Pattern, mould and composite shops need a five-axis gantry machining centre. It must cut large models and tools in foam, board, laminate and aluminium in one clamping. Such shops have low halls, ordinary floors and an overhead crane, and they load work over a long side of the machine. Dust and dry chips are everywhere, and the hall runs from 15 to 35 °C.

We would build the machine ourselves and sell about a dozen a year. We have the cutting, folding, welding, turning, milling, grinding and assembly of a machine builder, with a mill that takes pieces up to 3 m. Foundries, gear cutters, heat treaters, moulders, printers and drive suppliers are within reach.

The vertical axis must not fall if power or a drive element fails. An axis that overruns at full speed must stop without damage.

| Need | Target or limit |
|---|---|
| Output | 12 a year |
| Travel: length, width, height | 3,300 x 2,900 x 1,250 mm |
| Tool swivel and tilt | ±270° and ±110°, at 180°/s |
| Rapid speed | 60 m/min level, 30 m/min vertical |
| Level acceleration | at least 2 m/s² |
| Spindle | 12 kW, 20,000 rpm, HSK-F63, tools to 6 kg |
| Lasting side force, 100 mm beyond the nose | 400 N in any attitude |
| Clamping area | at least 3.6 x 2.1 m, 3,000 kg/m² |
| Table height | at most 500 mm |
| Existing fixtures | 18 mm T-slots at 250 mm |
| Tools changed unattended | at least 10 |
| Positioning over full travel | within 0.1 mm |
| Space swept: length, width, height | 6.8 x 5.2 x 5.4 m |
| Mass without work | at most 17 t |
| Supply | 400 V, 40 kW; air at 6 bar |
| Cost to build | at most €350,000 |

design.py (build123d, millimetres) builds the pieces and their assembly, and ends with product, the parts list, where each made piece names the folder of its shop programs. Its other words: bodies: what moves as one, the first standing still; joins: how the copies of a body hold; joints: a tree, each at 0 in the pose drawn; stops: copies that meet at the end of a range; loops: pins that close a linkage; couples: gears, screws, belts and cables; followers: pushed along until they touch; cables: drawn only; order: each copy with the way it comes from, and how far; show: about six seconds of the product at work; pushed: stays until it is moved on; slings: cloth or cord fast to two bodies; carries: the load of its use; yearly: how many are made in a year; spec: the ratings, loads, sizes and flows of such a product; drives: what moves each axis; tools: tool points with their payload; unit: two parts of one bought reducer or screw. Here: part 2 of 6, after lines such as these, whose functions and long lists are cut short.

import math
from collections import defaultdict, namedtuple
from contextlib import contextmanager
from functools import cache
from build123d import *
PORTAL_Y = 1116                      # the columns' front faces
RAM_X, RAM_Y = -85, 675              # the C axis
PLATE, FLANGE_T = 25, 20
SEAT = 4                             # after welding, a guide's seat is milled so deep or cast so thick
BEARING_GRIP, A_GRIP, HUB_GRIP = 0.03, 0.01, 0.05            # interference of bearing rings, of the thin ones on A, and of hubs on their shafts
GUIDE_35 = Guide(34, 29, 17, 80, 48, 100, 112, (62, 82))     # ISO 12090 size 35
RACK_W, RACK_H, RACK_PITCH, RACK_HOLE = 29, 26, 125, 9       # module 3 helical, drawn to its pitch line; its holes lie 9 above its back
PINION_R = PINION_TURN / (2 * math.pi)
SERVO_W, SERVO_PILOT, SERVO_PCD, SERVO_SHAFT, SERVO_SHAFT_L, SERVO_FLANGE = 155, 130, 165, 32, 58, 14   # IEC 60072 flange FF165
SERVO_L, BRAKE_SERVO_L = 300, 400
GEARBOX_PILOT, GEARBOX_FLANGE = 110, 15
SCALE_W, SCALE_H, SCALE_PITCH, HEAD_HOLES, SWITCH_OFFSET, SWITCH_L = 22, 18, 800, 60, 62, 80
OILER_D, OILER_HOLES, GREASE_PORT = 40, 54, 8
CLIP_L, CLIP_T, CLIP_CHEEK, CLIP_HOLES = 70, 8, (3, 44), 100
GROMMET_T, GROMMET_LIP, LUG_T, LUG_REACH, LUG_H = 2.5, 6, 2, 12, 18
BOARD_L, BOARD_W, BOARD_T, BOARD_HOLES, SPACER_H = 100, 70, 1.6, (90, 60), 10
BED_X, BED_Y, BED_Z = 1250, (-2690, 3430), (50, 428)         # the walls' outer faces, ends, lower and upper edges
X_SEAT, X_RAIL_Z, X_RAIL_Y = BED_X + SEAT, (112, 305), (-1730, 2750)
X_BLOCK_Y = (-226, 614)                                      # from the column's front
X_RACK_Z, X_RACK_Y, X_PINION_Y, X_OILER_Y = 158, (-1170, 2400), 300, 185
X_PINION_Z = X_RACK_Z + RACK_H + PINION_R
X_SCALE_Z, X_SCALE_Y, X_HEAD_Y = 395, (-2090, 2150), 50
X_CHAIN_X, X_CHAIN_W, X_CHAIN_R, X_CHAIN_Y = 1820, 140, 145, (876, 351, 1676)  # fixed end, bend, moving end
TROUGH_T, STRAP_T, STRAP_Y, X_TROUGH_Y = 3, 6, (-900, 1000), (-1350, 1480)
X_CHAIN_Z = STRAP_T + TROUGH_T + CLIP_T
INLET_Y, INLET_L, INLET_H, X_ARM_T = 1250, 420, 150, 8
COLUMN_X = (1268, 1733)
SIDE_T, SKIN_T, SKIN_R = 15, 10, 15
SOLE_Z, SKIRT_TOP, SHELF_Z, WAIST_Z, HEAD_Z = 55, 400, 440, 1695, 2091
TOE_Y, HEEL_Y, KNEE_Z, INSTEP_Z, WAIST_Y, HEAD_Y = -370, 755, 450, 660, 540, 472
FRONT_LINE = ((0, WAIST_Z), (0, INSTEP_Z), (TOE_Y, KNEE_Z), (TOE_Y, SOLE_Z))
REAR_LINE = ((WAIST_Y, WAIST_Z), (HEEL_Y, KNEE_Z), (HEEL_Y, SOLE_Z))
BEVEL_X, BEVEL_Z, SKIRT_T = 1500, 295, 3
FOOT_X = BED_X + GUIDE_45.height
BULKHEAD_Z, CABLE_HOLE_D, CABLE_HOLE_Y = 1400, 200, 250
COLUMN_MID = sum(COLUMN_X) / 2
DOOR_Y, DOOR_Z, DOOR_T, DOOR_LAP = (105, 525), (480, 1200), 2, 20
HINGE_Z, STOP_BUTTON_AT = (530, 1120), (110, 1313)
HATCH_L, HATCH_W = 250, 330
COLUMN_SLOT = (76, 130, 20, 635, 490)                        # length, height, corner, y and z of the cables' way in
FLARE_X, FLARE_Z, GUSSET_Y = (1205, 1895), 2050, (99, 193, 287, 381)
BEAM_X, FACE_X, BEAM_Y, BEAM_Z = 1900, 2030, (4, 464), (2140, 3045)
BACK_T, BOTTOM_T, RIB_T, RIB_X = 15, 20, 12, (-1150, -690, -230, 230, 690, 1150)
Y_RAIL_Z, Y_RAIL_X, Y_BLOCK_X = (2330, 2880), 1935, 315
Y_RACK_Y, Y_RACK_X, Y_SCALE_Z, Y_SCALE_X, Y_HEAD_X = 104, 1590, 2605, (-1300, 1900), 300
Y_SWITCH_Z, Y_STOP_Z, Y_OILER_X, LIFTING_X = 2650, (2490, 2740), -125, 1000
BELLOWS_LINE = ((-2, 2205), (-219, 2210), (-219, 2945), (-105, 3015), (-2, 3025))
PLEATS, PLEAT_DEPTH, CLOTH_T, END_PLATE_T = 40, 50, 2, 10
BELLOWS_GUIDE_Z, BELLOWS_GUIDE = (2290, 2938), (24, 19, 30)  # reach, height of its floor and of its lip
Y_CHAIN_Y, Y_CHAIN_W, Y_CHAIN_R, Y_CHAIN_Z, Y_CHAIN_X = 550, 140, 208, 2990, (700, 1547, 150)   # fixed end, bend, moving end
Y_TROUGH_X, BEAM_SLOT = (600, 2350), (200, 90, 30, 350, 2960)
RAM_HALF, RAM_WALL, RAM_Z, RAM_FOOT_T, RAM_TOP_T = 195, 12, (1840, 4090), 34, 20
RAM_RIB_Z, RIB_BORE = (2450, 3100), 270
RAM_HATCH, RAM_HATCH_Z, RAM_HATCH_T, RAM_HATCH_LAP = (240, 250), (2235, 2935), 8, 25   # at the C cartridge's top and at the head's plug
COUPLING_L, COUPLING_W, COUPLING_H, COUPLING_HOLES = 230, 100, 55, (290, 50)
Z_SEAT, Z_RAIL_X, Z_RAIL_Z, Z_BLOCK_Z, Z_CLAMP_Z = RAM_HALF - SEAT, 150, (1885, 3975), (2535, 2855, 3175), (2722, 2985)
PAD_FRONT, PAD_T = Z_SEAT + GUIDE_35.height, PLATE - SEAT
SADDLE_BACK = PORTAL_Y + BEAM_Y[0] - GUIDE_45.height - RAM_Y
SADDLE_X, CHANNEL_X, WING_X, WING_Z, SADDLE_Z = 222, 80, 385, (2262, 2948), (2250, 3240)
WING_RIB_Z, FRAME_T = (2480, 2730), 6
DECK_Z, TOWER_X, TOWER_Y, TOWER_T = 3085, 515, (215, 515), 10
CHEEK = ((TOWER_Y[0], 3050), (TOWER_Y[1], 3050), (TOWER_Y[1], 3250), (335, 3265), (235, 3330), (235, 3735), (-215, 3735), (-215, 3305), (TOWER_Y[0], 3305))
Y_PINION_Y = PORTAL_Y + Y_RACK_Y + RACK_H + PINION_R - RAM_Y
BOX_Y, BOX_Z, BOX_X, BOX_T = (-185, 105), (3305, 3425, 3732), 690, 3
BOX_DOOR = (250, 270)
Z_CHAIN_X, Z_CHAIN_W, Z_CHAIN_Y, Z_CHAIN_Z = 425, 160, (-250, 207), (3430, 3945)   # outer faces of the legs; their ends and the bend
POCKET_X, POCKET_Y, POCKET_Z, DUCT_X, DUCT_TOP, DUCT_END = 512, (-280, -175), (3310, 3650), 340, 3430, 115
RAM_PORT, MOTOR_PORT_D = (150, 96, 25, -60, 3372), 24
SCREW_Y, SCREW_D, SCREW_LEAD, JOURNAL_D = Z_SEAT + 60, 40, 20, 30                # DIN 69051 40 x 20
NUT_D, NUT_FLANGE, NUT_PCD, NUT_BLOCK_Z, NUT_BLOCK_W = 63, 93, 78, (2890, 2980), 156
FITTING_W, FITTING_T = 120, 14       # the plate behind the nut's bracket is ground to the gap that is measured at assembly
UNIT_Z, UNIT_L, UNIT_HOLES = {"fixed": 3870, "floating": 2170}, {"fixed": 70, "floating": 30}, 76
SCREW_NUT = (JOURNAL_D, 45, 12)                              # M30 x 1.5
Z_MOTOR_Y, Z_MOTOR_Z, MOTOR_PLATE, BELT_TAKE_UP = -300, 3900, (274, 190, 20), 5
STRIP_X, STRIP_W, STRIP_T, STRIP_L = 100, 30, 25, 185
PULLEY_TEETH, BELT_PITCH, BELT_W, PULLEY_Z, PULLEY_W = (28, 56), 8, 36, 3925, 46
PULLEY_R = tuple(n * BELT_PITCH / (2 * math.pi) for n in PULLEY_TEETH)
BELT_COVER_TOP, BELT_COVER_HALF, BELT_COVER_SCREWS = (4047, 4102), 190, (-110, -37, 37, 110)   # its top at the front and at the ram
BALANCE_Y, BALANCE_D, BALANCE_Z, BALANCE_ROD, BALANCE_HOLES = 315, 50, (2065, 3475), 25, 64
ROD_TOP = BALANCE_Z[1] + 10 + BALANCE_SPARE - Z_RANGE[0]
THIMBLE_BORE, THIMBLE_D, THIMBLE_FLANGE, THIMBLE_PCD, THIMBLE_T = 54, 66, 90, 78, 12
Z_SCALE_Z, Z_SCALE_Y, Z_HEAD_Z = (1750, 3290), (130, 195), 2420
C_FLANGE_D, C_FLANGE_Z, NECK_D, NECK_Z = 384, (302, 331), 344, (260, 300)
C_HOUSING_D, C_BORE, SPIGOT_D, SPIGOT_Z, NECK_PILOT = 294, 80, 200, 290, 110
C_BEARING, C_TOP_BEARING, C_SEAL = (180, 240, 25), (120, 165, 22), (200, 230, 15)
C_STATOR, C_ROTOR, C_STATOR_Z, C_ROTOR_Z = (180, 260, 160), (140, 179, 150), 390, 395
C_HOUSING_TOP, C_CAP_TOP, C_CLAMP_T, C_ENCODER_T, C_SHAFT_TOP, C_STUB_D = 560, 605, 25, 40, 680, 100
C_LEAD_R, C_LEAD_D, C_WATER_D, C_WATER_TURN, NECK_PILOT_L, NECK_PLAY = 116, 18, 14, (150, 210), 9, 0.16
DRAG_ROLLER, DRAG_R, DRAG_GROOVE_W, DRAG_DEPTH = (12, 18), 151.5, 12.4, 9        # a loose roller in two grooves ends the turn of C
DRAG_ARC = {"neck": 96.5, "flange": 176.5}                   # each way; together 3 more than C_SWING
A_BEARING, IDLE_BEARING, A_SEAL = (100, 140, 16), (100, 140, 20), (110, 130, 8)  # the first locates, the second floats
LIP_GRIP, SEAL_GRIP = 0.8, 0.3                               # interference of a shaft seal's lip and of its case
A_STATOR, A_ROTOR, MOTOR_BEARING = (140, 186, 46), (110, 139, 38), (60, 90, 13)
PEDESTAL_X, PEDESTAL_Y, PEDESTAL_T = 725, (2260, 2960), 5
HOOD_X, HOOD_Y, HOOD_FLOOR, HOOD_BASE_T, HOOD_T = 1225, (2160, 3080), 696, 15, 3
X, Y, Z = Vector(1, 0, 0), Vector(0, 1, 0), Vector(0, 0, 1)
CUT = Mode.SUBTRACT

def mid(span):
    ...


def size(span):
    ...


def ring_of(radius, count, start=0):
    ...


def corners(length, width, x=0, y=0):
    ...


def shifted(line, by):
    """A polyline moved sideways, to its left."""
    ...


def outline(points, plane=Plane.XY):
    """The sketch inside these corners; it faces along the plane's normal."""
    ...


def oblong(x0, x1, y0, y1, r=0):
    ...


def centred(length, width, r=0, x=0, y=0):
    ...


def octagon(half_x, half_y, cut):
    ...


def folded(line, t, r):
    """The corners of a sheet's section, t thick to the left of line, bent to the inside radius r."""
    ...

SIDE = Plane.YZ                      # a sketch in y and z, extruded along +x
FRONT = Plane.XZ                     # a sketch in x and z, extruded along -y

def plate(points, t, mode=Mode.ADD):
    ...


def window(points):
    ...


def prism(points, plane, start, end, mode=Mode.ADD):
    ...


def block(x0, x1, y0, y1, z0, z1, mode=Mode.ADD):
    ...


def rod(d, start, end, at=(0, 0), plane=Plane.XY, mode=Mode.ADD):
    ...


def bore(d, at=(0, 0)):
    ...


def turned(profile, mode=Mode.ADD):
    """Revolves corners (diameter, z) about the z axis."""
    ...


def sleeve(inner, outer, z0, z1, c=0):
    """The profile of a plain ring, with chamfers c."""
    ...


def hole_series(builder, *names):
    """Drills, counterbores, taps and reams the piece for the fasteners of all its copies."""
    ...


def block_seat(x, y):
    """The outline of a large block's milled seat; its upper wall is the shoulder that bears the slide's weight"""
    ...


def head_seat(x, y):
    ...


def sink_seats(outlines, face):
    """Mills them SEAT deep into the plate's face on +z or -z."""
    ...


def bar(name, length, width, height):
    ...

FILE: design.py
def chain_clamp(name, width):
    inner, outer, high = width / 2, width / 2 + CLIP_CHEEK[0], CLIP_CHEEK[1]
    half = [(outer - 4, 0), (outer, 4), (outer, high), (inner, high), (inner, CLIP_T)]
    with BuildPart() as clamp:
        prism([*half, *[(-y, z) for y, z in half[::-1]]], SIDE, -CLIP_L / 2, CLIP_L / 2)
        hole_series(clamp, name)
    return clamp.part


@cache
def make_chain_end():
    return chain_clamp("Chain end", X_CHAIN_W)


@cache
def make_z_chain_end():
    return chain_clamp("Z chain end", Z_CHAIN_W)


def grommet(length, width, r, wall):
    """Lines a window in a plate; its lip lies on the face z = 0, the plate is below."""
    ring = lambda by: centred(length + 2 * by, width + 2 * by, r + by)
    with BuildPart() as liner:
        prism(ring(GROMMET_LIP), Plane.XY, 0, GROMMET_T)
        prism(ring(0), Plane.XY, -wall, 0)
        window(ring(-GROMMET_T))
    return liner.part


make_column_grommet = cache(lambda: grommet(*COLUMN_SLOT[:3], SIDE_T))
make_beam_grommet = cache(lambda: grommet(*BEAM_SLOT[:3], BACK_T))
make_tower_grommet = cache(lambda: grommet(*TOWER_PORT[:3], TOWER_T))
make_box_grommet = cache(lambda: grommet(*BOX_PORT[:3], TOWER_T))
make_ram_grommet = cache(lambda: grommet(*RAM_PORT[:3], RAM_WALL))
make_motor_grommet = cache(lambda: grommet(MOTOR_PORT_D, MOTOR_PORT_D, MOTOR_PORT_D / 2, RAM_WALL))
make_hood_grommet = cache(lambda: grommet(*HOOD_PORT[:3], HOOD_BASE_T + PEDESTAL_T))


@cache
def make_earth_lug():
    with BuildPart() as lug:        # angled, for 16 mm2
        prism(oblong(-7, LUG_REACH + 6, -6, 6, 5), Plane.XY, 0, LUG_T)
        rod(8, LUG_T, LUG_H, (LUG_REACH, 0))
        hole_series(lug, "Earth lug")
    return lug.part


@cache
def make_sensor_board():
    with BuildPart() as board:
        prism(centred(BOARD_L, BOARD_W), Plane.XY, 0, BOARD_T)
        for at in corners(*BOARD_HOLES):
            bore(3.2, at)
    return board.part


@cache
def make_board_spacer():
    with BuildPart() as spacer:
        prism(ring_of(3.15, 6), Plane.XY, 0, SPACER_H)
        rod(3, -6, 0)
        hole_series(spacer, "Board spacer")
    return spacer.part


@cache
def make_door_hinge():
    with BuildPart() as hinge:      # one leaf lies on the frame, the other on the door
        block(-22, 0, -30, 30, 0, 5)
        block(0, 26, -30, 30, DOOR_T, DOOR_T + 5)
        rod(14, -30, 30, (-3, 8), FRONT)
    return hinge.part


LATCH_L, CAM_L, CAM_T = 18, 42, 3


@cache
def make_latch():
    with BuildPart() as latch:      # quarter-turn, for a hole of 22
        turned([(0, -LATCH_L), (22, -LATCH_L), (22, 0), (30, 0), (28, 5), (14, 5), (14, 2), (0, 2)])
        block(-4, 4, -4, 4, 2, 5)
        hole_series(latch, "Latch")
    return latch.part


def latch_cam(name, wall):
    """In the latch's coordinates; cranked so that its tip bears on the back of the door's frame."""
    tip, foot = -DOOR_T - wall, -LATCH_L
    with BuildPart() as cam:
        prism([(-10, foot), (13, foot), (16, tip), (CAM_L - 3, tip), (CAM_L, tip - 1), (CAM_L, tip - CAM_T), (19, tip - CAM_T), (16, foot - CAM_T), (-10, foot - CAM_T)], FRONT, -9.5, 9.5)
        hole_series(cam, name)
    return cam.part


make_column_door_cam = cache(lambda: latch_cam("Column door cam", SIDE_T))
make_box_door_cam = cache(lambda: latch_cam("Box door cam", BOX_T))


@cache
def make_hatch_plug():
    with BuildPart() as plug:       # taken out to lift the hatch
        turned([(0, -8), (21, -8), (22, -6), (22, 0), (30, 0), (28, 5), (0, 5)])
    return plug.part


@cache
def make_stop_button_box():
    with BuildPart() as box:
        prism(centred(68, 68, 6), Plane.XY, 0, 55)
        rod(22.2, 30, 55, mode=CUT)
        hole_series(box, "Stop button box")
    return box.part


@cache
def make_stop_button():
    with BuildPart() as button:
        turned([(0, 30), (22.2, 30), (22.2, 55), (30, 55), (30, 72), (40, 74), (40, 84), (30, 90), (0, 91)])
    return button.part


# ================================================================ columns
def column_side(bottom):
    front, rear = folded(FRONT_LINE, SKIN_T, SKIN_R)[4:][::-1], folded(REAR_LINE[::-1], SKIN_T, SKIN_R)[3:]
    lean = (HEEL_Y - WAIST_Y) / (WAIST_Z - KNEE_Z)
    top = (rear[0][0] - lean * (WAIST_Z - rear[0][1]), WAIST_Z)
    plate([*front, rear[2], rear[1], top], SIDE_T)
    window(oblong(TOE_Y, HEEL_Y, 0, bottom))


@cache
def make_column_inner_plate():
    with BuildPart() as side:
        column_side(SHELF_Z + SIDE_T)
        window(oblong(TOE_Y, TOE_Y + 45, 0, INSTEP_Z))
        hole_series(side, "Column inner plate")
    return side.part


def column_outer_plate(name, cable_slot):
    with BuildPart() as side:
        column_side(SKIRT_TOP)
        window(centred(size(DOOR_Y) - 2 * DOOR_LAP, size(DOOR_Z) - 2 * DOOR_LAP, 30, mid(DOOR_Y), mid(DOOR_Z)))
        bore(20, STOP_BUTTON_AT)
        if cable_slot:
            window(centred(*COLUMN_SLOT))
        hole_series(side, name)
    return side.part


@cache
def make_left_outer_plate():
    return column_outer_plate("Left outer plate", False)


@cache
def make_right_outer_plate():
    return column_outer_plate("Right outer plate", True)


SKIRT_LINE = ((FOOT_X + PLATE + 14, SOLE_Z - SKIRT_T), (BEVEL_X, SOLE_Z - SKIRT_T), (COLUMN_X[1], BEVEL_Z), (COLUMN_X[1], SKIRT_TOP))
INSTEP = Plane(origin=(COLUMN_MID, TOE_Y / 2, (KNEE_Z + INSTEP_Z) / 2), x_dir=X, z_dir=(0, KNEE_Z - INSTEP_Z, -TOE_Y))


def column_skin(name, line, hand):
    """The front or rear face of a column, with its toe or heel: cut back for the bed wall and the skirt."""
    inside = folded(SKIRT_LINE, SKIRT_T, 4)[4:]
    with BuildPart() as skin:
        prism(folded(line, SKIN_T, SKIN_R), SIDE, *COLUMN_X)
        block(BED_X, FOOT_X, -1000, 1000, 0, SHELF_Z - 6, CUT)
        prism([*inside, (inside[-1][0], 0), (2000, 0), (2000, SKIRT_TOP)], FRONT, -1000, 1000, CUT)
        if line == FRONT_LINE:
            prism(centred(HATCH_W - 2 * DOOR_LAP, HATCH_L - 2 * DOOR_LAP, 20), INSTEP, -20, 5, CUT)
        if hand < 0:
            mirror(about=Plane.YZ, mode=Mode.REPLACE)
        hole_series(skin, name)
    return skin.part


@cache
def make_right_front_skin():
    return column_skin("Right front skin", FRONT_LINE, 1)


@cache
def make_left_front_skin():
    return column_skin("Left front skin", FRONT_LINE, -1)


@cache
def make_right_rear_skin():
    return column_skin("Right rear skin", REAR_LINE[::-1], 1)


@cache
def make_left_rear_skin():
    return column_skin("Left rear skin", REAR_LINE[::-1], -1)


FOOT_Y_ENDS = (TOE_Y + SKIN_T, HEEL_Y - SKIN_T)
FOOT_SEATS = [*[block_seat(y, z) for y in X_BLOCK_Y for z in X_RAIL_Z], head_seat(X_HEAD_Y, X_SCALE_Z)]
X_OILER_Z = X_RACK_Z + RACK_H + OILER_D / 2


@cache
def foot_plate_blank():
    with BuildPart() as foot:
        plate(oblong(*FOOT_Y_ENDS, SOLE_Z - 5, SHELF_Z), PLATE)
        window([(TOE_Y, SHELF_Z - 20), (TOE_Y + 30, SHELF_Z + 10), (TOE_Y, SHELF_Z + 10)])
        bore(GEARBOX_PILOT + 1, (X_PINION_Y, X_PINION_Z))      # play to set the mesh
        bore(OILER_D + 2, (X_OILER_Y, X_OILER_Z))
    return foot.part


def foot_plate(name, hand):
    with BuildPart() as foot:
        add(foot_plate_blank())
        sink_seats(FOOT_SEATS, -hand)
        hole_series(foot, name)
    return foot.part


@cache
def make_left_foot_plate():
    return foot_plate("Left foot plate", -1)


@cache
def make_right_foot_plate():
    return foot_plate("Right foot plate", 1)


@cache
def make_column_shelf():
    with BuildPart() as shelf:
        plate(oblong(0, FOOT_X + PLATE - COLUMN_X[0], TOE_Y + 45, HEEL_Y - 20), SIDE_T)
    return shelf.part


def rear_at(z):
    """Where the column's rear face stands at the height z."""
    return WAIST_Y + (HEEL_Y - WAIST_Y) * (WAIST_Z - z) / (WAIST_Z - KNEE_Z)


@cache
def make_column_bulkhead():
    with BuildPart() as bulkhead:
        half = size(COLUMN_X) / 2 - SIDE_T
        plate(oblong(-half, half, SKIN_T, math.floor(rear_at(BULKHEAD_Z + SKIN_T)) - SKIN_T), SKIN_T)
        window(centred(CABLE_HOLE_D + 60, 400, 60, 0, CABLE_HOLE_Y + 50))
    return bulkhead.part


@cache
def make_column_waist():
    with BuildPart() as waist:
        plate(oblong(-size(COLUMN_X) / 2, size(COLUMN_X) / 2, 0, WAIST_Y), SKIN_T)
        bore(CABLE_HOLE_D, (0, CABLE_HOLE_Y))
    return waist.part


FLARE_FOOT = WAIST_Z + SKIN_T
REAR_FOOT = WAIST_Y - 2
HEAD_LEAN = math.atan2(REAR_FOOT - HEAD_Y, HEAD_Z - FLARE_FOOT)


def flare(height):
    knee = (FLARE_Z - FLARE_FOOT) * height / (HEAD_Z - FLARE_FOOT)
    with BuildPart() as face:
        plate([(COLUMN_X[0], 0), (COLUMN_X[1], 0), (FLARE_X[1], knee), (FLARE_X[1], height), (FLARE_X[0], height), (FLARE_X[0], knee)], SKIN_T)
    return face.part


@cache
def make_flare_front():
    return flare(HEAD_Z - FLARE_FOOT)


@cache
def make_flare_rear():
    return flare(math.floor((HEAD_Z - FLARE_FOOT) / math.cos(HEAD_LEAN)) - 2)


@cache
def make_flare_web():
    with BuildPart() as web:
        inside = SKIN_T / math.cos(HEAD_LEAN)
        plate([(SKIN_T, 0), (REAR_FOOT - inside, 0), (HEAD_Y - inside, HEAD_Z - FLARE_FOOT), (SKIN_T, HEAD_Z - FLARE_FOOT)], SIDE_T)
    return web.part


def gusset(reach, *names):
    height, knee = HEAD_Z - FLARE_FOOT, FLARE_Z - FLARE_FOOT
    with BuildPart() as rib:
        plate([(0, knee * 8 / reach), (8, knee * 8 / reach), (reach, knee), (reach, height), (0, height)], SKIN_T)
        hole_series(rib, *names)
    return rib.part


@cache
def make_inner_gusset():
    return gusset(COLUMN_X[0] - FLARE_X[0])


@cache
def make_outer_gusset():
    return gusset(FLARE_X[1] - COLUMN_X[1], "Outer gusset", "Green outer gusset")


CAPITAL_LINE = ((FLARE_X[1], HEAD_Z - 1), (FLARE_X[1], FLARE_Z), (COLUMN_X[1], FLARE_FOOT))


def capital_cover(name, hand):
    """Closes the outer ribs of a column's head, over the joint's screws."""
    short = SKIN_T + 1              # it ends in front of the leaning rear plate
    with BuildPart() as cover:
        prism(folded(CAPITAL_LINE, DOOR_T, 2), FRONT, -REAR_FOOT, 0)
        prism([(0, FLARE_FOOT - 10), (REAR_FOOT - short + 10 * math.tan(HEAD_LEAN), FLARE_FOOT - 10), (HEAD_Y - short, HEAD_Z), (0, HEAD_Z)], SIDE, COLUMN_X[0], FACE_X, Mode.INTERSECT)
        if hand < 0:
            mirror(about=Plane.YZ, mode=Mode.REPLACE)
        hole_series(cover, name)
    return cover.part


@cache
def make_left_capital_cover():
    return capital_cover("Left capital cover", -1)


@cache
def make_right_capital_cover():
    return capital_cover("Right capital cover", 1)


def joint_plate(t, *names):
    with BuildPart() as flange:
        plate(oblong(*FLARE_X, 0, HEAD_Y), t)
        bore(CABLE_HOLE_D, (COLUMN_MID, CABLE_HOLE_Y))
        hole_series(flange, *names)
    return flange.part


@cache
def make_column_flange():
    return joint_plate(FLANGE_T, "Column flange", "Green column flange")


@cache
def make_joint_bedding():
    return joint_plate(SEAT, "Joint bedding")


@cache
def make_foot_skirt():
    with BuildPart() as skirt:
        half = (HEEL_Y - TOE_Y) / 2
        prism(folded(SKIRT_LINE, SKIRT_T, 4), FRONT, -half, half)
        hole_series(skirt, "Foot skirt")
    return skirt.part


def door(name, length, width, latch_at):
    with BuildPart() as leaf:
        plate(centred(length, width, 8), DOOR_T)
        bore(22.2, latch_at)
        hole_series(leaf, name)
    return leaf.part


DOOR_LATCH, BOX_LATCH = size(DOOR_Y) / 2 - 45, BOX_DOOR[0] / 2 - 42


@cache
def make_column_door():
    return door("Column door", size(DOOR_Y), size(DOOR_Z), (DOOR_LATCH, 0))


@cache
def make_toe_hatch():
    return door("Toe hatch", HATCH_W, HATCH_L, (0, 0))


@cache
def make_x_chain_arm():
    with BuildPart() as arm:
        low = X_CHAIN_Z + 2 * X_CHAIN_R + CLIP_T
        prism(folded([(COLUMN_X[1], SKIRT_TOP + 65), (COLUMN_X[1], low), (X_CHAIN_X + 70, low)], X_ARM_T, 10), FRONT, -CLIP_L / 2, CLIP_L / 2)
        hole_series(arm, "X chain arm")
    return arm.part


# ================================================================ beam
BEAM_IN = (BEAM_Y[0] + PLATE, BEAM_Y[1] - BACK_T)


@cache
def make_beam_face():
    with BuildPart() as face:
        plate(oblong(-FACE_X, FACE_X, 0, size(BEAM_Z)), PLATE)
        hole_series(face, "Beam face")
    return face.part


@cache
def make_beam_back():
    with BuildPart() as back:
        plate(oblong(-BEAM_X, BEAM_X, 0, size(BEAM_Z)), BACK_T)
        window(centred(*BEAM_SLOT[:4], BEAM_SLOT[4] - BEAM_Z[0]))
        hole_series(back, "Beam back")
    return back.part


@cache
def make_beam_top():
    with BuildPart() as top:
        plate(oblong(-BEAM_X, BEAM_X, *BEAM_IN), PLATE)
        hole_series(top, "Beam top")
    return top.part


@cache
def make_beam_bottom():
    with BuildPart() as bottom:
        plate(oblong(-BEAM_X, BEAM_X, *BEAM_IN), BOTTOM_T)
        for x in (-COLUMN_MID, COLUMN_MID):
            bore(CABLE_HOLE_D, (x, CABLE_HOLE_Y))
    return bottom.part


RIB_H = size(BEAM_Z) - BOTTOM_T - PLATE


@cache
def make_beam_rib():
    with BuildPart() as rib:
        plate(octagon(size(BEAM_IN) / 2, RIB_H / 2, 25), RIB_T)
        window(centred(240, 560, 110))
    return rib.part


@cache
def make_beam_end():
    with BuildPart() as end:
        plate(centred(size(BEAM_IN), RIB_H), RIB_T)
    return end.part


@cache
def make_beam_pad():
    return joint_plate(PLATE, "Beam pad")


@cache
def make_bellows_end_plate():
    with BuildPart() as end:
        back = BEAM_Y[0] + 45
        plate([(back, BELLOWS_LINE[0][1] - 3), *shifted(BELLOWS_LINE, 2)[1:4], (BEAM_Y[0], BEAM_Z[1] + 3), (back, BEAM_Z[1] + 3)], END_PLATE_T)
        hole_series(end, "Bellows end plate")
    return end.part


def pleat(depth, width):
    return [*shifted(BELLOWS_LINE, -depth), *shifted(BELLOWS_LINE, -depth - width)[::-1]]


def bellows(length):
    """Pleated fabric between two flat end folds, from x = 0."""
    step = (length - 2 * CLOTH_T) / (2 * PLEATS)
    with BuildPart() as cloth:
        loft([outline(pleat(PLEAT_DEPTH * (k % 2), CLOTH_T), SIDE.offset(CLOTH_T + k * step)) for k in range(2 * PLEATS + 1)], ruled=True)
        for x in (0, length - CLOTH_T):
            prism(pleat(0, 20), SIDE, x, x + CLOTH_T)
        inner, y = shifted(BELLOWS_LINE, -PLEAT_DEPTH), BEAM_Y[0] - BELLOWS_GUIDE[0] / 2
        floors = (BELLOWS_GUIDE_Z[0] - BELLOWS_GUIDE[1] - 1, BELLOWS_GUIDE_Z[1] + BELLOWS_GUIDE[1])
        for floor, edge in zip(floors, (inner[0][1] - 2, inner[-1][1] + 2)):      # every fourth stiffener has a glider in each guide
            with Locations(*[(CLOTH_T + k * step, y, (floor + edge) / 2) for k in range(3, 2 * PLEATS, 8)]):
                Box(4, 12, abs(floor - edge))
    return cloth.part


@cache
def make_bellows_guide():
    reach, floor, lip = BELLOWS_GUIDE
    with BuildPart() as guide:
        prism([(0, 0), (floor, 0), (floor, reach - 3), (lip, reach - 3), (lip, reach), (floor - 3, reach), (floor - 3, 4), (0, 4)], SIDE, 2 - FACE_X, FACE_X - 2)
        hole_series(guide, "Bellows guide")
    return guide.part


@cache
def make_left_beam_bellows():
    return bellows(FACE_X + RAM_X - SADDLE_X - FRAME_T)


@cache
def make_right_beam_bellows():
    return bellows(FACE_X - RAM_X - SADDLE_X - FRAME_T)


@cache
def make_beam_trough():
    with BuildPart() as trough:
        half, wall = Y_CHAIN_W / 2 + 11, Y_CHAIN_Y - BEAM_Y[1] - TROUGH_T
        prism(folded([(-wall, -70), (-wall, 0), (half, 0), (half, 70)], TROUGH_T, 3), SIDE, -size(Y_TROUGH_X) / 2, size(Y_TROUGH_X) / 2)
        hole_series(trough, "Beam trough")
    return trough.part


# ================================================================ saddle
WEB_Y = (PAD_FRONT + PAD_T, SADDLE_BACK - PLATE)
Z_BLOCK_SCREWS = [at for x in (-Z_RAIL_X, Z_RAIL_X) for z in (*Z_BLOCK_Z, *Z_CLAMP_Z) for at in corners(*GUIDE_35.holes[::-1], x, z)]
Z_HEAD_SCREWS = [(-Z_RAIL_X - GUIDE_35.holes[1] / 2, Z_HEAD_Z + k * HEAD_HOLES / 2) for k in (-1, 1)]
Z_SWITCH_X, Z_SWITCH_Z, Z_BUFFER_X, Z_PORT_X = -104, (2630, 3050), 66, 184
WEB_PORT_D, WEB_PORT_Y, WEB_PORT_Z = 44, 320, (Y_SCALE_Z, 3170)
SADDLE_LUBRICATOR_AT = (410, 450)
SADDLE_SEATS = [*[block_seat(x, z - SADDLE_Z[0]) for x in (-Y_BLOCK_X, Y_BLOCK_X) for z in Y_RAIL_Z], head_seat(Y_HEAD_X, Y_SCALE_Z - SADDLE_Z[0])]
NUT_SEAT = centred(FITTING_W + 12, size(NUT_BLOCK_Z) + 24, 11, 0, mid(NUT_BLOCK_Z) - SADDLE_Z[0])


@cache
def saddle_back_blank():
    half = [(SADDLE_X, SADDLE_Z[0]), (SADDLE_X, WING_Z[0]), (WING_X, WING_Z[0]), (WING_X, WING_Z[1]), (SADDLE_X, WING_Z[1]), (SADDLE_X, SADDLE_Z[1])]
    with BuildPart() as back:
        plate([(x, z - SADDLE_Z[0]) for x, z in [*half, *[(-x, z) for x, z in half[::-1]]]], PLATE)
        for x, z in Z_BLOCK_SCREWS + Z_HEAD_SCREWS:            # the key reaches the Z blocks' screws through these
            bore(20, (x, z - SADDLE_Z[0]))
    return back.part


@cache
def make_saddle_back():
    with BuildPart() as back:
        add(saddle_back_blank())
        sink_seats(SADDLE_SEATS, -1)
        sink_seats([NUT_SEAT], 1)
        hole_series(back, "Saddle back")
    return back.part


@cache
def make_saddle_web():
    with BuildPart() as web:
        plate(oblong(*WEB_Y, 0, size(SADDLE_Z)), SIDE_T)
        for z in WEB_PORT_Z:
            bore(WEB_PORT_D, (WEB_PORT_Y, z - SADDLE_Z[0]))
        hole_series(web, "Saddle web")
    return web.part


@cache
def make_saddle_pad():
    with BuildPart() as pad:
        plate(oblong(CHANNEL_X, SADDLE_X, 0, size(SADDLE_Z)), PAD_T)
        hole_series(pad, "Saddle pad")
    return pad.part


@cache
def make_saddle_cap():
    with BuildPart() as cap:
        plate(oblong(CHANNEL_X, SADDLE_X, PAD_FRONT + 2, SADDLE_BACK - 2), SIDE_T)
        bore(BALANCE_D + 1, (Z_RAIL_X, BALANCE_Y))
        hole_series(cap, "Saddle cap")
    return cap.part


@cache
def make_wing_rib():
    with BuildPart() as rib:
        plate([(0, 0), (WING_X - SADDLE_X - 10, 0), (WING_X - SADDLE_X - 10, -12), (12, -55), (0, -55)], SKIN_T)
    return rib.part


@cache
def make_bellows_frame():
    with BuildPart() as frame:
        line, y = shifted(BELLOWS_LINE, 1), WEB_Y[0] + 34 + RAM_Y - PORTAL_Y
        low, high = WING_Z[0] - 20, BELLOWS_GUIDE_Z[1] + BELLOWS_GUIDE[2] + 7
        plate([*line, (line[-1][0], high), (y, high), (y, low), (line[0][0], low)], FRAME_T)
        hole_series(frame, "Bellows frame")
    return frame.part


Y_OILER_Y = Y_PINION_Y - PINION_R + OILER_D / 2


@cache
def make_tower_deck():
    y0, y1, tail = TOWER_Y[0] + TOWER_T, TOWER_Y[1], Y_PINION_Y + 100
    half = [(SADDLE_X, SADDLE_BACK), (SADDLE_X, y0), (TOWER_X, y0), (TOWER_X, y1), (300, y1), (110, tail)]
    with BuildPart() as deck:
        plate([*half, *[(-x, y) for x, y in half[::-1]]], PLATE)
        bore(GEARBOX_PILOT + 1, (0, Y_PINION_Y))               # play to set the mesh
        bore(OILER_D + 2, (Y_OILER_X, Y_OILER_Y))
        hole_series(deck, "Tower deck")
    return deck.part


TOWER_PORT = (150, 60, 20, Z_CHAIN_X, 3335)
BOX_PORT = (70, 70, 20, 50, 3365)
BOX_BOARD_AT = (mid(BOX_Y), 3580)


@cache
def make_tower_front():
    with BuildPart() as front:
        plate([(SADDLE_X + 10, CHEEK[0][1]), (TOWER_X, CHEEK[0][1]), (TOWER_X, Z_CHAIN_Z[0] + 90), (DUCT_X, Z_CHAIN_Z[0] + 90), (SADDLE_X + 10, BOX_Z[0])], TOWER_T)
        window(centred(*TOWER_PORT))
        hole_series(front, "Tower front")
    return front.part


@cache
def make_tower_cheek():
    with BuildPart() as cheek:
        plate(CHEEK, TOWER_T)
        window(centred(*BOX_PORT))
        hole_series(cheek, "Tower cheek")
    return cheek.part


BOX_DEPTH = BOX_X - TOWER_X - TOWER_T


def box_line(inset):
    half, depth = size(BOX_Y) / 2 - inset, BOX_DEPTH - inset
    flange = size(BOX_Y) / 2 + 28
    return [(-flange, 0), (BOX_T - half, 0), (BOX_T - half, depth - BOX_T), (half - BOX_T, depth - BOX_T), (half - BOX_T, 0), (flange, 0)]


@cache
def make_terminal_box():
    with BuildPart() as box:
        half = (BOX_Z[2] - BOX_Z[1]) / 2
        prism(folded(box_line(0), BOX_T, 3), FRONT, -half, half)
        prism(centred(BOX_DOOR[0] - 2 * DOOR_LAP, BOX_DOOR[1] - 2 * DOOR_LAP, 15), Plane.XY, BOX_DEPTH - 5, BOX_DEPTH, CUT)
        hole_series(box, "Terminal box")
    return box.part


@cache
def make_gland_box():
    with BuildPart() as box:
        half = (BOX_Z[1] - BOX_Z[0]) / 2 - BOX_T
        prism(folded(box_line(8), BOX_T, 3), FRONT, -half, half)
        hole_series(box, "Gland box")
    return box.part


def box_lid(inset):
    with BuildPart() as lid:
        half, depth = size(BOX_Y) / 2 - inset, BOX_DEPTH - inset
        plate([(-half, 0.5), (half, 0.5), (half, depth, 6), (-half, depth, 6)], BOX_T)
    return lid.part


@cache
def make_terminal_box_roof():
    return box_lid(0)


@cache
def make_gland_box_floor():
    return box_lid(8)


@cache
def make_box_door():
    return door("Box door", *BOX_DOOR, (BOX_LATCH, 0))


Y_ARM_X = Y_CHAIN_X[2] + CLIP_L / 2 - RAM_X


@cache
def make_y_chain_arm():
    with BuildPart() as arm:
        foot, top, far = DECK_Z + PLATE, Y_CHAIN_Z + 2 * Y_CHAIN_R + CLIP_T, PORTAL_Y + Y_CHAIN_Y + 70 - RAM_Y
        prism(folded([(410, foot), (TOWER_Y[1], foot), (TOWER_Y[1], top), (far, top)], SKIN_T, SKIN_R), SIDE, -CLIP_L / 2, CLIP_L / 2)
        hole_series(arm, "Y chain arm")
    return arm.part


NUT_BLOCK_BACK = WEB_Y[1] + SEAT - FITTING_T - SCREW_Y
NUT_BLOCK = [(-NUT_BLOCK_W / 2, -48, 4), (NUT_BLOCK_W / 2, -48, 4), (NUT_BLOCK_W / 2, NUT_BLOCK_BACK), (-NUT_BLOCK_W / 2, NUT_BLOCK_BACK)]


@cache
def make_fitting_plate():
    with BuildPart() as shim:
        plate(centred(FITTING_W, size(NUT_BLOCK_Z), 3), FITTING_T)
        hole_series(shim, "Fitting plate")
    return shim.part

@cache
def make_nut_bracket():
    with BuildPart() as bracket:
        prism(NUT_BLOCK, Plane.XY, -size(NUT_BLOCK_Z), 0)
        rod(NUT_D + 0.05, -size(NUT_BLOCK_Z), 0, mode=CUT)
        hole_series(bracket, "Nut bracket")
    return bracket.part


@cache
def make_ball_nut():
    with BuildPart() as nut:
        turned([(SCREW_D + 0.2, -115), (NUT_D, -115), (NUT_D, 0), (NUT_FLANGE, 0), (NUT_FLANGE, 16), (SCREW_D + 0.2, 16)])
        hole_series(nut, "Ball nut")
    return nut.part


@cache
def make_balance_cylinder():
    with BuildPart() as barrel:     # its flange rests on z = 0
        low, high = (z - SADDLE_Z[1] - SIDE_T for z in BALANCE_Z)
        rod(BALANCE_D, low, high)
        prism(centred(84, 84, 8), Plane.XY, 0, 16)
        rod(BALANCE_ROD + 0.2, low + 15, high, mode=CUT)
        hole_series(barrel, "Balance cylinder")
    return barrel.part


@cache
def make_balance_rod():
    with BuildPart() as piston:
        rod(BALANCE_ROD, 5 - size(BALANCE_Z), 0)
        hole_series(piston, "Balance rod")
    return piston.part


THIMBLE_H = ROD_TOP - RAM_Z[1] - RAM_TOP_T
THIMBLE = [(THIMBLE_BORE + 2, 0), (THIMBLE_FLANGE, 0), (THIMBLE_FLANGE, 10), (THIMBLE_D, 10), (THIMBLE_D, THIMBLE_H + THIMBLE_T - 2), (THIMBLE_D - 4, THIMBLE_H + THIMBLE_T),
           (0, THIMBLE_H + THIMBLE_T), (0, THIMBLE_H), (THIMBLE_BORE, THIMBLE_H), (THIMBLE_BORE, 1)]


@cache
def make_balance_thimble():
    return lathe_piece("Balance thimble", THIMBLE)             # at the foot of the travel the gas spring's barrel rises into it


# ================================================================ ram
RAM_IN = (RAM_WALL - RAM_HALF, RAM_HALF - PLATE)
BELT_Z, MOTOR_PORT_Z = PULLEY_Z + PULLEY_W / 2, Z_MOTOR_Z - BRAKE_SERVO_L - 50


RAM_SEATS = [*[oblong(*sorted((hand * (Z_RAIL_X - GUIDE_35.rail_w / 2), hand * (Z_RAIL_X + GUIDE_35.rail_w / 2 + 6))), Z_RAIL_Z[0] - 15 - RAM_Z[0], Z_RAIL_Z[1] + 15 - RAM_Z[0], 11) for hand in (-1, 1)],
             *[centred(124, UNIT_L[kind] + 6, 11, 0, z - RAM_Z[0]) for kind, z in UNIT_Z.items()]]       # each rail lies against its groove's inner wall


@cache
def ram_back_blank():
    with BuildPart() as back:
        plate(oblong(-RAM_HALF, RAM_HALF, 0, size(RAM_Z)), PLATE)
        window(centred(170, 66, 12, 0, BELT_Z - RAM_Z[0]))
    return back.part


@cache
def make_ram_back():
    with BuildPart() as back:
        add(ram_back_blank())
        sink_seats(RAM_SEATS, -1)
        hole_series(back, "Ram back")
    return back.part


@cache
def make_ram_front():
    with BuildPart() as front:
        plate(oblong(-RAM_HALF, RAM_HALF, 0, size(RAM_Z)), RAM_WALL)
        window(centred(110, 50, 12, 0, BELT_Z - RAM_Z[0]))
        bore(MOTOR_PORT_D, (0, MOTOR_PORT_Z - RAM_Z[0]))
        hole_series(front, "Ram front")
    return front.part


def ram_side(name, hatches=()):
    with BuildPart() as side:
        plate(oblong(*RAM_IN, 0, size(RAM_Z)), RAM_WALL)
        window(centred(*RAM_PORT[:4], RAM_PORT[4] - RAM_Z[0]))
        for z in hatches:
            window(centred(*RAM_HATCH, 30, 0, z - RAM_Z[0]))
        hole_series(side, name)
    return side.part


@cache
def make_ram_left_side():
    return ram_side("Ram left side")


@cache
def make_ram_right_side():
    return ram_side("Ram right side", RAM_HATCH_Z)


@cache
def make_ram_hatch():
    with BuildPart() as hatch:
        plate(centred(*(side + 2 * RAM_HATCH_LAP for side in RAM_HATCH), 15), RAM_HATCH_T)
        hole_series(hatch, "Ram hatch")
    return hatch.part


@cache
def make_head_socket():
    with BuildPart() as socket:     # hangs under z = 0; its water ports are joined inside to one supply and one return
        prism(centred(COUPLING_HOLES[0] + 16, COUPLING_HOLES[1] + 20, 6), Plane.XY, -8, 0)
        prism(centred(COUPLING_L, COUPLING_W, 8), Plane.XY, -COUPLING_H, 0)
        prism(centred(COUPLING_L - 12, COUPLING_W - 12, 4), Plane.XY, -COUPLING_H, 15 - COUPLING_H, CUT)
        hole_series(socket, "Head socket")
    return socket.part


@cache
def make_head_plug():
    with BuildPart() as plug:       # two levers lock it
        prism(centred(COUPLING_L, COUPLING_W, 8), Plane.XY, -2 * COUPLING_H, -COUPLING_H)
        prism(centred(COUPLING_L - 12, COUPLING_W - 12, 4), Plane.XY, -COUPLING_H, 14 - COUPLING_H)
        for side in (-1, 1):
            block(-30, 30, side * COUPLING_W / 2, side * (COUPLING_W / 2 + 6), -30 - COUPLING_H, 25 - COUPLING_H)
    return plug.part


@cache
def make_ram_rib():
    with BuildPart() as rib:
        plate(octagon(RAM_HALF - RAM_WALL, size(RAM_IN) / 2, 20), SKIN_T)
        bore(RIB_BORE)
        hole_series(rib, "Ram rib")
    return rib.part


@cache
def make_ram_foot():
    with BuildPart() as foot:
        block(-RAM_HALF, RAM_HALF, -RAM_HALF, RAM_HALF, 0, RAM_FOOT_T)
        bore(C_HOUSING_D + 0.1)
        hole_series(foot, "Ram foot")
    return foot.part


@cache
def make_ram_top():
    ear, inner = BALANCE_Y + THIMBLE_FLANGE / 2, Z_RAIL_X - THIMBLE_FLANGE / 2
    half = [(RAM_HALF, -RAM_HALF), (RAM_HALF, ear, 10), (inner, ear, 10), (inner, RAM_HALF + 20, 20)]
    with BuildPart() as top:
        plate([*half, *[(-x, *rest) for x, *rest in half[::-1]]], RAM_TOP_T)
        for x in (-Z_RAIL_X, Z_RAIL_X):                        # the gas spring's rod comes in through the slot
            bore(THIMBLE_BORE, (x, BALANCE_Y))
            window(centred(BALANCE_ROD + 3, 60, 0, x, BALANCE_Y + 30))
        hole_series(top, "Ram top")
    return top.part


SCREW_FOOT, SCREW_NUT_Z = UNIT_Z["floating"] - UNIT_L["floating"] / 2, UNIT_Z["fixed"] + UNIT_L["fixed"] / 2


@cache
def make_ball_screw():
    """From z = 0 at its lower end; the track is left undrawn."""
    a, b, top = UNIT_L["floating"], SCREW_NUT_Z - UNIT_L["fixed"] - SCREW_FOOT, PULLEY_Z + PULLEY_W - SCREW_FOOT
    with BuildPart() as screw:
        turned([(0, 0), (JOURNAL_D, 0), (JOURNAL_D, a), (SCREW_D, a), (SCREW_D, b), (JOURNAL_D, b), (JOURNAL_D, top), (0, top)])
    return screw.part


def slotted_nut(d, outer, high):
    with BuildPart() as nut:
        turned([(d, 0), (0.91 * outer, 0), (outer, high / 4), (outer, high), (d, high)])
        with PolarLocations(outer / 2, 4):
            Box(high / 2, high / 2, 3 * high, mode=CUT)
    return nut.part


make_screw_lock_nut = cache(lambda: slotted_nut(*SCREW_NUT))


def support_unit(kind):
    half, name = UNIT_L[kind] / 2, f"{kind.capitalize()} support"
    with BuildPart() as unit:
        prism([(-50, Z_SEAT - SCREW_Y), (50, Z_SEAT - SCREW_Y), (50, 15), (29, 15), (29, 38), (-29, 38), (-29, 15), (-50, 15)], Plane.XY, -half, half)
        turned([(0, -half), (44.2, -half), (44.2, 5 - half), (52, 5 - half), (52, half - 5), (44.2, half - 5), (44.2, half), (0, half)], CUT)
        hole_series(unit, name)
    return unit.part


def support_ring(kind):
    half = UNIT_L[kind] / 2
    with BuildPart() as ring:
        turned([(JOURNAL_D - 0.02, -half), (44, -half), (44, 5.1 - half), (51.8, 5.1 - half), (51.8, half - 5.1), (44, half - 5.1), (44, half), (JOURNAL_D - 0.02, half)])
    return ring.part


@cache
def make_fixed_support():
    return support_unit("fixed")


@cache
def make_fixed_support_ring():
    return support_ring("fixed")


@cache
def make_floating_support():
    return support_unit("floating")


@cache
def make_floating_support_ring():
    return support_ring("floating")


def pulley(radius, shaft):
    d, lip = 2 * radius - 1.4, (PULLEY_W - BELT_W) / 2 - 2
    with BuildPart() as wheel:      # with its taper bush; drawn to its tip circle
        turned([(shaft, 0), (d + 9, 0), (d + 9, lip), (d, lip), (d, PULLEY_W - lip), (d + 9, PULLEY_W - lip), (d + 9, PULLEY_W), (shaft, PULLEY_W)])
    return wheel.part


@cache
def make_motor_pulley():
    return pulley(PULLEY_R[0], SERVO_SHAFT)


@cache
def make_screw_pulley():
    return pulley(PULLEY_R[1], JOURNAL_D)


@cache
def make_toothed_belt():
    with BuildPart() as belt:
        for extra, mode in ((2.3, Mode.ADD), (-0.7, CUT)):
            (r0, r1), span = (r + extra for r in PULLEY_R), SCREW_Y - Z_MOTOR_Y
            s = (r1 - r0) / span
            c = math.sqrt(1 - s * s)
            with BuildSketch():
                with BuildLine():
                    ThreePointArc((-r0 * c, -r0 * s), (0, -r0), (r0 * c, -r0 * s))
                    Line((r0 * c, -r0 * s), (r1 * c, span - r1 * s))
                    ThreePointArc((r1 * c, span - r1 * s), (0, span + r1), (-r1 * c, span - r1 * s))
                    Line((-r1 * c, span - r1 * s), (-r0 * c, -r0 * s))
                make_face()
            extrude(amount=BELT_W / 2, both=True, mode=mode)
    return belt.part


MOTOR_PLATE_OUTLINE = [(-MOTOR_PLATE[0] / 2, -MOTOR_PLATE[1], 4), (MOTOR_PLATE[0] / 2, -MOTOR_PLATE[1], 4), (MOTOR_PLATE[0] / 2, 0), (-MOTOR_PLATE[0] / 2, 0)]
MOTOR_SEAT_Y, PULLEY_WINDOW, MOTOR_SLOT_W, PILOT_RECESS = Z_MOTOR_Y + RAM_HALF, 90, 12, 4


def take_up_slot(d, x=0, y=0):
    return centred(d, d + 2 * BELT_TAKE_UP, d / 2, x, y + MOTOR_SEAT_Y)


@cache
def make_motor_plate():
    with BuildPart() as shelf:      # the motor slides in the slots to tension the belt
        prism(MOTOR_PLATE_OUTLINE, Plane.XY, 0, MOTOR_PLATE[2])
        bore(PULLEY_WINDOW, (0, MOTOR_SEAT_Y))
        prism(take_up_slot(SERVO_PILOT + 0.2), Plane.XY, 0, PILOT_RECESS, CUT)
        for at in ring_of(SERVO_PCD / 2, 4, 45):
            window(take_up_slot(MOTOR_SLOT_W, *at))
        hole_series(shelf, "Motor plate")
    return shelf.part


@cache
def make_motor_strip():
    return bar("Motor strip", STRIP_L, STRIP_W, STRIP_T)


BELT_COVER_LINE = [(BELT_COVER_HALF, -2), (MOTOR_PLATE[0] / 2 + 2, -MOTOR_PLATE[1]), (-MOTOR_PLATE[0] / 2 - 2, -MOTOR_PLATE[1]), (-BELT_COVER_HALF, -2)]
ROOF_SLOPE = math.atan2(size(BELT_COVER_TOP), MOTOR_PLATE[1] + BOX_T)


@cache
def make_belt_cover():
    eaves = BELT_COVER_TOP[0] - Z_MOTOR_Z
    with BuildPart() as cover:
        prism(folded(BELT_COVER_LINE, BOX_T, 3), Plane.XY, 2, eaves)
        for hand, (back, front) in ((1, BELT_COVER_LINE[:2]), (-1, BELT_COVER_LINE[:1:-1])):       # its sides rise to the ram
            run = Vector(*back) - Vector(*front)
            side = Plane(origin=front, x_dir=run, z_dir=run.cross(Z))
            prism([(5, eaves), (run.length, eaves), (run.length, eaves + (run.Y + 1) * math.tan(ROOF_SLOPE))], side, *sorted((0, hand * BOX_T)))
        hole_series(cover, "Belt cover")
    return cover.part


@cache
def make_belt_cover_roof():
    back, front, depth = BELT_COVER_HALF + BOX_T, BELT_COVER_LINE[1][0] + BOX_T, (MOTOR_PLATE[1] + BOX_T - 1) / math.cos(ROOF_SLOPE)
    with BuildPart() as roof:
        plate([(-front, 0, 6), (front, 0, 6), (back, depth), (-back, depth)], BOX_T)
    return roof.part


@cache
def make_belt_cover_floor():
    (back, near), (front, far) = BELT_COVER_LINE[:2]
    with BuildPart() as floor:      # it lies on the motor plate's edge
        plate([(back, near), (front + (back - front) * 8 / (near - far), far + 8), (front - 14, far + 8), (front - 14, near)], BOX_T)
    return floor.part


def chain_pocket(name, hand):
    """The box on the ram in which a Z chain ends; open to the front."""
    x0, x1, (y0, y1) = RAM_HALF, POCKET_X, POCKET_Y
    with BuildPart() as box:
        prism(folded([(x1 - 26, y0), (x1, y0), (x1, y1), (x0, y1), (x0, y0), (x0 + 26, y0)], BOX_T, 3), Plane.XY, POCKET_Z[0] + BOX_T, POCKET_Z[1])
        prism(oblong(x0 + 20, DUCT_X - 8, POCKET_Z[0] + 15, DUCT_TOP - 10, 12), FRONT, -y1 - 1, -y1 + BOX_T + 1, CUT)
        if hand < 0:
            mirror(about=Plane.YZ, mode=Mode.REPLACE)
        hole_series(box, name)
    return box.part


@cache
def make_right_chain_pocket():
    return chain_pocket("Right chain pocket", 1)


@cache
def make_left_chain_pocket():
    return chain_pocket("Left chain pocket", -1)


@cache
def make_pocket_floor():
    with BuildPart() as floor:
        plate([(RAM_HALF, POCKET_Y[0], 6), (POCKET_X, POCKET_Y[0], 6), (POCKET_X, POCKET_Y[1], 6), (DUCT_X, POCKET_Y[1]), (DUCT_X, DUCT_END), (RAM_HALF, DUCT_END)], BOX_T)
    return floor.part


@cache
def make_pocket_roof():
    with BuildPart() as roof:
        plate([(RAM_HALF, POCKET_Y[0], 6), (DUCT_X, POCKET_Y[0]), (DUCT_X, POCKET_Y[1]), (RAM_HALF, POCKET_Y[1], 6)], BOX_T)
    return roof.part


@cache
def make_pocket_lid():
    with BuildPart() as lid:
        plate(centred(POCKET_X - RAM_HALF, size(POCKET_Z), 5), DOOR_T)
        hole_series(lid, "Pocket lid")
    return lid.part


@cache
def make_pocket_stay():
    with BuildPart() as stay:
        plate([(0, 0), (135, 0), (75, 430), (0, 430)], BOX_T)
    return stay.part


@cache
def make_cable_duct():
    with BuildPart() as duct:
        half = (DUCT_END - POCKET_Y[1]) / 2
        prism(folded([(RAM_HALF, DUCT_TOP + 45), (RAM_HALF, DUCT_TOP), (DUCT_X - BOX_T, DUCT_TOP), (DUCT_X - BOX_T, POCKET_Z[0] + BOX_T)], BOX_T, 3), FRONT, -half, half)
        hole_series(duct, "Cable duct")
    return duct.part


# ================================================================ bearings, seals and frameless motors
def inner_ring(bearing):
    d, outer, width = bearing
    race = (d + outer) / 2
    with BuildPart() as ring:
        turned([(d + 1, 0), (race - 2, 0), (race - 2, width * 0.3), (race + 3, width / 2), (race - 2, width * 0.7), (race - 2, width), (d + 1, width), (d, width - 0.5), (d, 0.5)])
    return ring.part


def outer_ring(bearing):
    d, outer, width = bearing
    race = (d + outer) / 2 + 0.2
    with BuildPart() as ring:
        turned([(outer - 1, 0), (race - 2, 0), (race - 2, width * 0.3), (race + 3, width / 2), (race - 2, width * 0.7), (race - 2, width), (outer - 1, width), (outer, width - 0.5), (outer, 0.5)])
    return ring.part


@cache
def make_idle_bearing_inner():
    d, outer, width = IDLE_BEARING
    return plain_ring((d, d + 13, width))                      # without ribs: it is free to slide under the rollers


@cache
def make_idle_bearing_outer():
    d, outer, width = IDLE_BEARING
    with BuildPart() as ring:       # with its rollers
        turned([(outer - 1, 0), (outer - 14, 0), (outer - 14, 5), (d + 13.1, 5), (d + 13.1, width - 5), (outer - 14, width - 5), (outer - 14, width), (outer - 1, width), (outer, width - 0.5), (outer, 0.5)])
    return ring.part


def plain_ring(sizes, c=0.5):
    with BuildPart() as ring:
        turned(sleeve(sizes[0], sizes[1], 0, sizes[2], c))
    return ring.part


def lip_seal(sizes):
    d, outer, width = sizes
    with BuildPart() as seal:
        turned([(outer + SEAL_GRIP, 0), (outer + SEAL_GRIP, width), (outer - 4, width), (outer - 4, 2), (d + 7, 2), (d + 5, width - 1), (d - LIP_GRIP, width - 2), (d + 2, 0)])
    return seal.part


make_c_bearing_inner = cache(lambda: inner_ring(C_BEARING))
make_c_bearing_outer = cache(lambda: outer_ring(C_BEARING))
make_c_top_bearing_inner = cache(lambda: inner_ring(C_TOP_BEARING))
make_c_top_bearing_outer = cache(lambda: outer_ring(C_TOP_BEARING))
make_a_bearing_inner = cache(lambda: inner_ring(A_BEARING))
make_a_bearing_outer = cache(lambda: outer_ring(A_BEARING))
make_motor_bearing_inner = cache(lambda: inner_ring(MOTOR_BEARING))
make_motor_bearing_outer = cache(lambda: outer_ring(MOTOR_BEARING))
make_c_stator = cache(lambda: plain_ring(C_STATOR))
make_c_rotor = cache(lambda: plain_ring(C_ROTOR))
make_a_stator = cache(lambda: plain_ring(A_STATOR))
make_a_rotor = cache(lambda: plain_ring(A_ROTOR))
make_c_seal = cache(lambda: lip_seal(C_SEAL))
make_a_seal = cache(lambda: lip_seal(A_SEAL))


# ================================================================ C axis; z = 0 is the A axis
C_SEAT = (C_FLANGE_Z[1], C_FLANGE_Z[1] + C_BEARING[2])
C_ROTOR_TOP, C_STATOR_TOP, C_TOP_SEAT = C_ROTOR_Z + C_ROTOR[2], C_STATOR_Z + C_STATOR[2], C_CAP_TOP - C_TOP_BEARING[2]
LOCK_NUT, C_COLLAR = (130, 175, 21), 150                     # the thread and width of a KM26
C_JOURNAL, C_ROTOR_SEAT, C_TOP_JOURNAL = C_BEARING[0] + BEARING_GRIP, C_ROTOR[0] + HUB_GRIP, C_TOP_BEARING[0] + BEARING_GRIP
C_HOUSING_SEAT, C_CAP_SEAT = C_BEARING[1] - BEARING_GRIP, C_TOP_BEARING[1] - BEARING_GRIP
C_WATER = [ring_of(C_LEAD_R, 1, turn)[0] for turn in C_WATER_TURN]
C_SHAFT = [(C_BORE, SPIGOT_Z), (SPIGOT_D - 2, SPIGOT_Z), (SPIGOT_D, SPIGOT_Z + 1), (SPIGOT_D, C_SEAT[0]), (C_JOURNAL, C_SEAT[0]), (C_JOURNAL, C_SEAT[1] - 1.2),
           (C_BEARING[0] - 2, C_SEAT[1] - 0.2), (C_COLLAR, C_SEAT[1] - 0.2), (C_COLLAR, C_ROTOR_Z), (C_ROTOR_SEAT, C_ROTOR_Z), (C_ROTOR_SEAT, C_ROTOR_TOP - 7), (C_ROTOR[0] - 2, C_ROTOR_TOP - 6),
           (LOCK_NUT[0], C_ROTOR_TOP - 6), (LOCK_NUT[0], C_ROTOR_TOP + 22), (LOCK_NUT[0] - 4, C_ROTOR_TOP + 24), (LOCK_NUT[0] - 4, C_TOP_SEAT), (C_TOP_JOURNAL, C_TOP_SEAT),
           (C_TOP_JOURNAL, C_CAP_TOP - 1), (C_TOP_BEARING[0] - 2, C_CAP_TOP), (C_STUB_D, C_CAP_TOP), (C_STUB_D, C_SHAFT_TOP - 1), (C_STUB_D - 2, C_SHAFT_TOP), (C_BORE, C_SHAFT_TOP)]
C_HOUSING = [(C_BEARING[1] + 2, C_SEAT[0]), (C_HOUSING_D - 2, C_SEAT[0]), (C_HOUSING_D, C_SEAT[0] + 1), (C_HOUSING_D, C_HOUSING_TOP - 1), (C_HOUSING_D - 2, C_HOUSING_TOP),
             (C_STATOR[1] + 2.06, C_HOUSING_TOP), (C_STATOR[1] + 0.06, C_HOUSING_TOP - 1), (C_STATOR[1] + 0.06, C_STATOR_Z), (226, C_STATOR_Z), (226, C_SEAT[1]), (C_HOUSING_SEAT, C_SEAT[1]), (C_HOUSING_SEAT, C_SEAT[0] + 1)]
C_CAP = [(190, C_STATOR_TOP), (C_STATOR[1] - 2, C_STATOR_TOP), (C_STATOR[1], C_STATOR_TOP + 1), (C_STATOR[1], C_HOUSING_TOP), (C_HOUSING_D - 1, C_HOUSING_TOP), (C_HOUSING_D - 1, C_CAP_TOP - 0.5),
         (C_HOUSING_D - 2, C_CAP_TOP), (C_TOP_BEARING[1] + 2, C_CAP_TOP), (C_CAP_SEAT, C_CAP_TOP - 1), (C_CAP_SEAT, C_TOP_SEAT), (154, C_TOP_SEAT), (154, C_TOP_SEAT - 11), (190, C_TOP_SEAT - 11)]
C_RING = sleeve(C_COLLAR + 0.2, 198, C_SEAT[1], C_SEAT[1] + 12, 0.5)


def lathe_piece(name, profile):
    with BuildPart() as piece:
        turned(profile)
        hole_series(piece, name)
    return piece.part


@cache
def make_c_shaft():
    return lathe_piece("C shaft", C_SHAFT)


@cache
def make_c_housing():
    return lathe_piece("C housing", C_HOUSING)


@cache
def make_c_cap():
    with BuildPart() as cap:
        turned(C_CAP)
        rod(C_LEAD_D, C_STATOR_TOP, C_CAP_TOP, (C_LEAD_R, 0), mode=CUT)       # the stator's lead
        for at in C_WATER:
            rod(C_WATER_D, C_STATOR_TOP, C_CAP_TOP, at, mode=CUT)
        hole_series(cap, "C cap")
    return cap.part


@cache
def make_c_clamp_ring():
    return lathe_piece("C clamp ring", C_RING)


def drag_groove(piece):
    with BuildSketch() as groove:
        SlotArc(Edge.make_circle(DRAG_R, start_angle=-DRAG_ARC[piece], end_angle=DRAG_ARC[piece]), DRAG_GROOVE_W)
    return groove.sketch


make_drag_roller = cache(lambda: lathe_piece("Drag roller", [(0, 0), (DRAG_ROLLER[0] - 1, 0), (DRAG_ROLLER[0], 0.5), (DRAG_ROLLER[0], DRAG_ROLLER[1] - 0.5), (DRAG_ROLLER[0] - 1, DRAG_ROLLER[1]), (0, DRAG_ROLLER[1])]))


@cache
def make_c_flange():
    with BuildPart() as flange:
        rod(C_FLANGE_D, *C_FLANGE_Z)
        rod(C_SEAL[1], *C_FLANGE_Z, mode=CUT)
        extrude(Pos(0, 0, C_FLANGE_Z[0]) * drag_groove("flange"), amount=DRAG_DEPTH, dir=Z, mode=CUT)
        hole_series(flange, "C flange")
    return flange.part


@cache
def make_neck():
    with BuildPart() as neck:
        rod(NECK_D, *NECK_Z)
        rod(NECK_PILOT - NECK_PLAY, NECK_Z[0] - NECK_PILOT_L, NECK_Z[0])
        rod(SPIGOT_D + NECK_PLAY, SPIGOT_Z, NECK_Z[1], mode=CUT)
        rod(C_BORE, NECK_Z[0] - NECK_PILOT_L, NECK_Z[1], mode=CUT)
        extrude(Pos(0, 0, NECK_Z[1]) * drag_groove("neck"), amount=DRAG_DEPTH, dir=-Z, mode=CUT)
        hole_series(neck, "Neck")
    return neck.part


make_lock_nut = cache(lambda: slotted_nut(*LOCK_NUT))


@cache
def make_c_clamp():
    with BuildPart() as clamp:      # spring-applied, released by air
        turned([(C_STUB_D + 0.2, 2), (154, 2), (154, 0), (208, 0), (208, C_CLAMP_T), (C_STUB_D + 0.2, C_CLAMP_T)])
        hole_series(clamp, "C clamp")
    return clamp.part


@cache
def make_c_encoder():
    with BuildPart() as case:
        turned([(C_STUB_D + 14.2, 0), (172, 0), (172, 8), (146, 8), (146, C_ENCODER_T), (C_STUB_D + 14.2, C_ENCODER_T)])
        hole_series(case, "C encoder")
    return case.part


make_c_encoder_hub = cache(lambda: plain_ring((C_STUB_D, C_STUB_D + 14, C_ENCODER_T)))
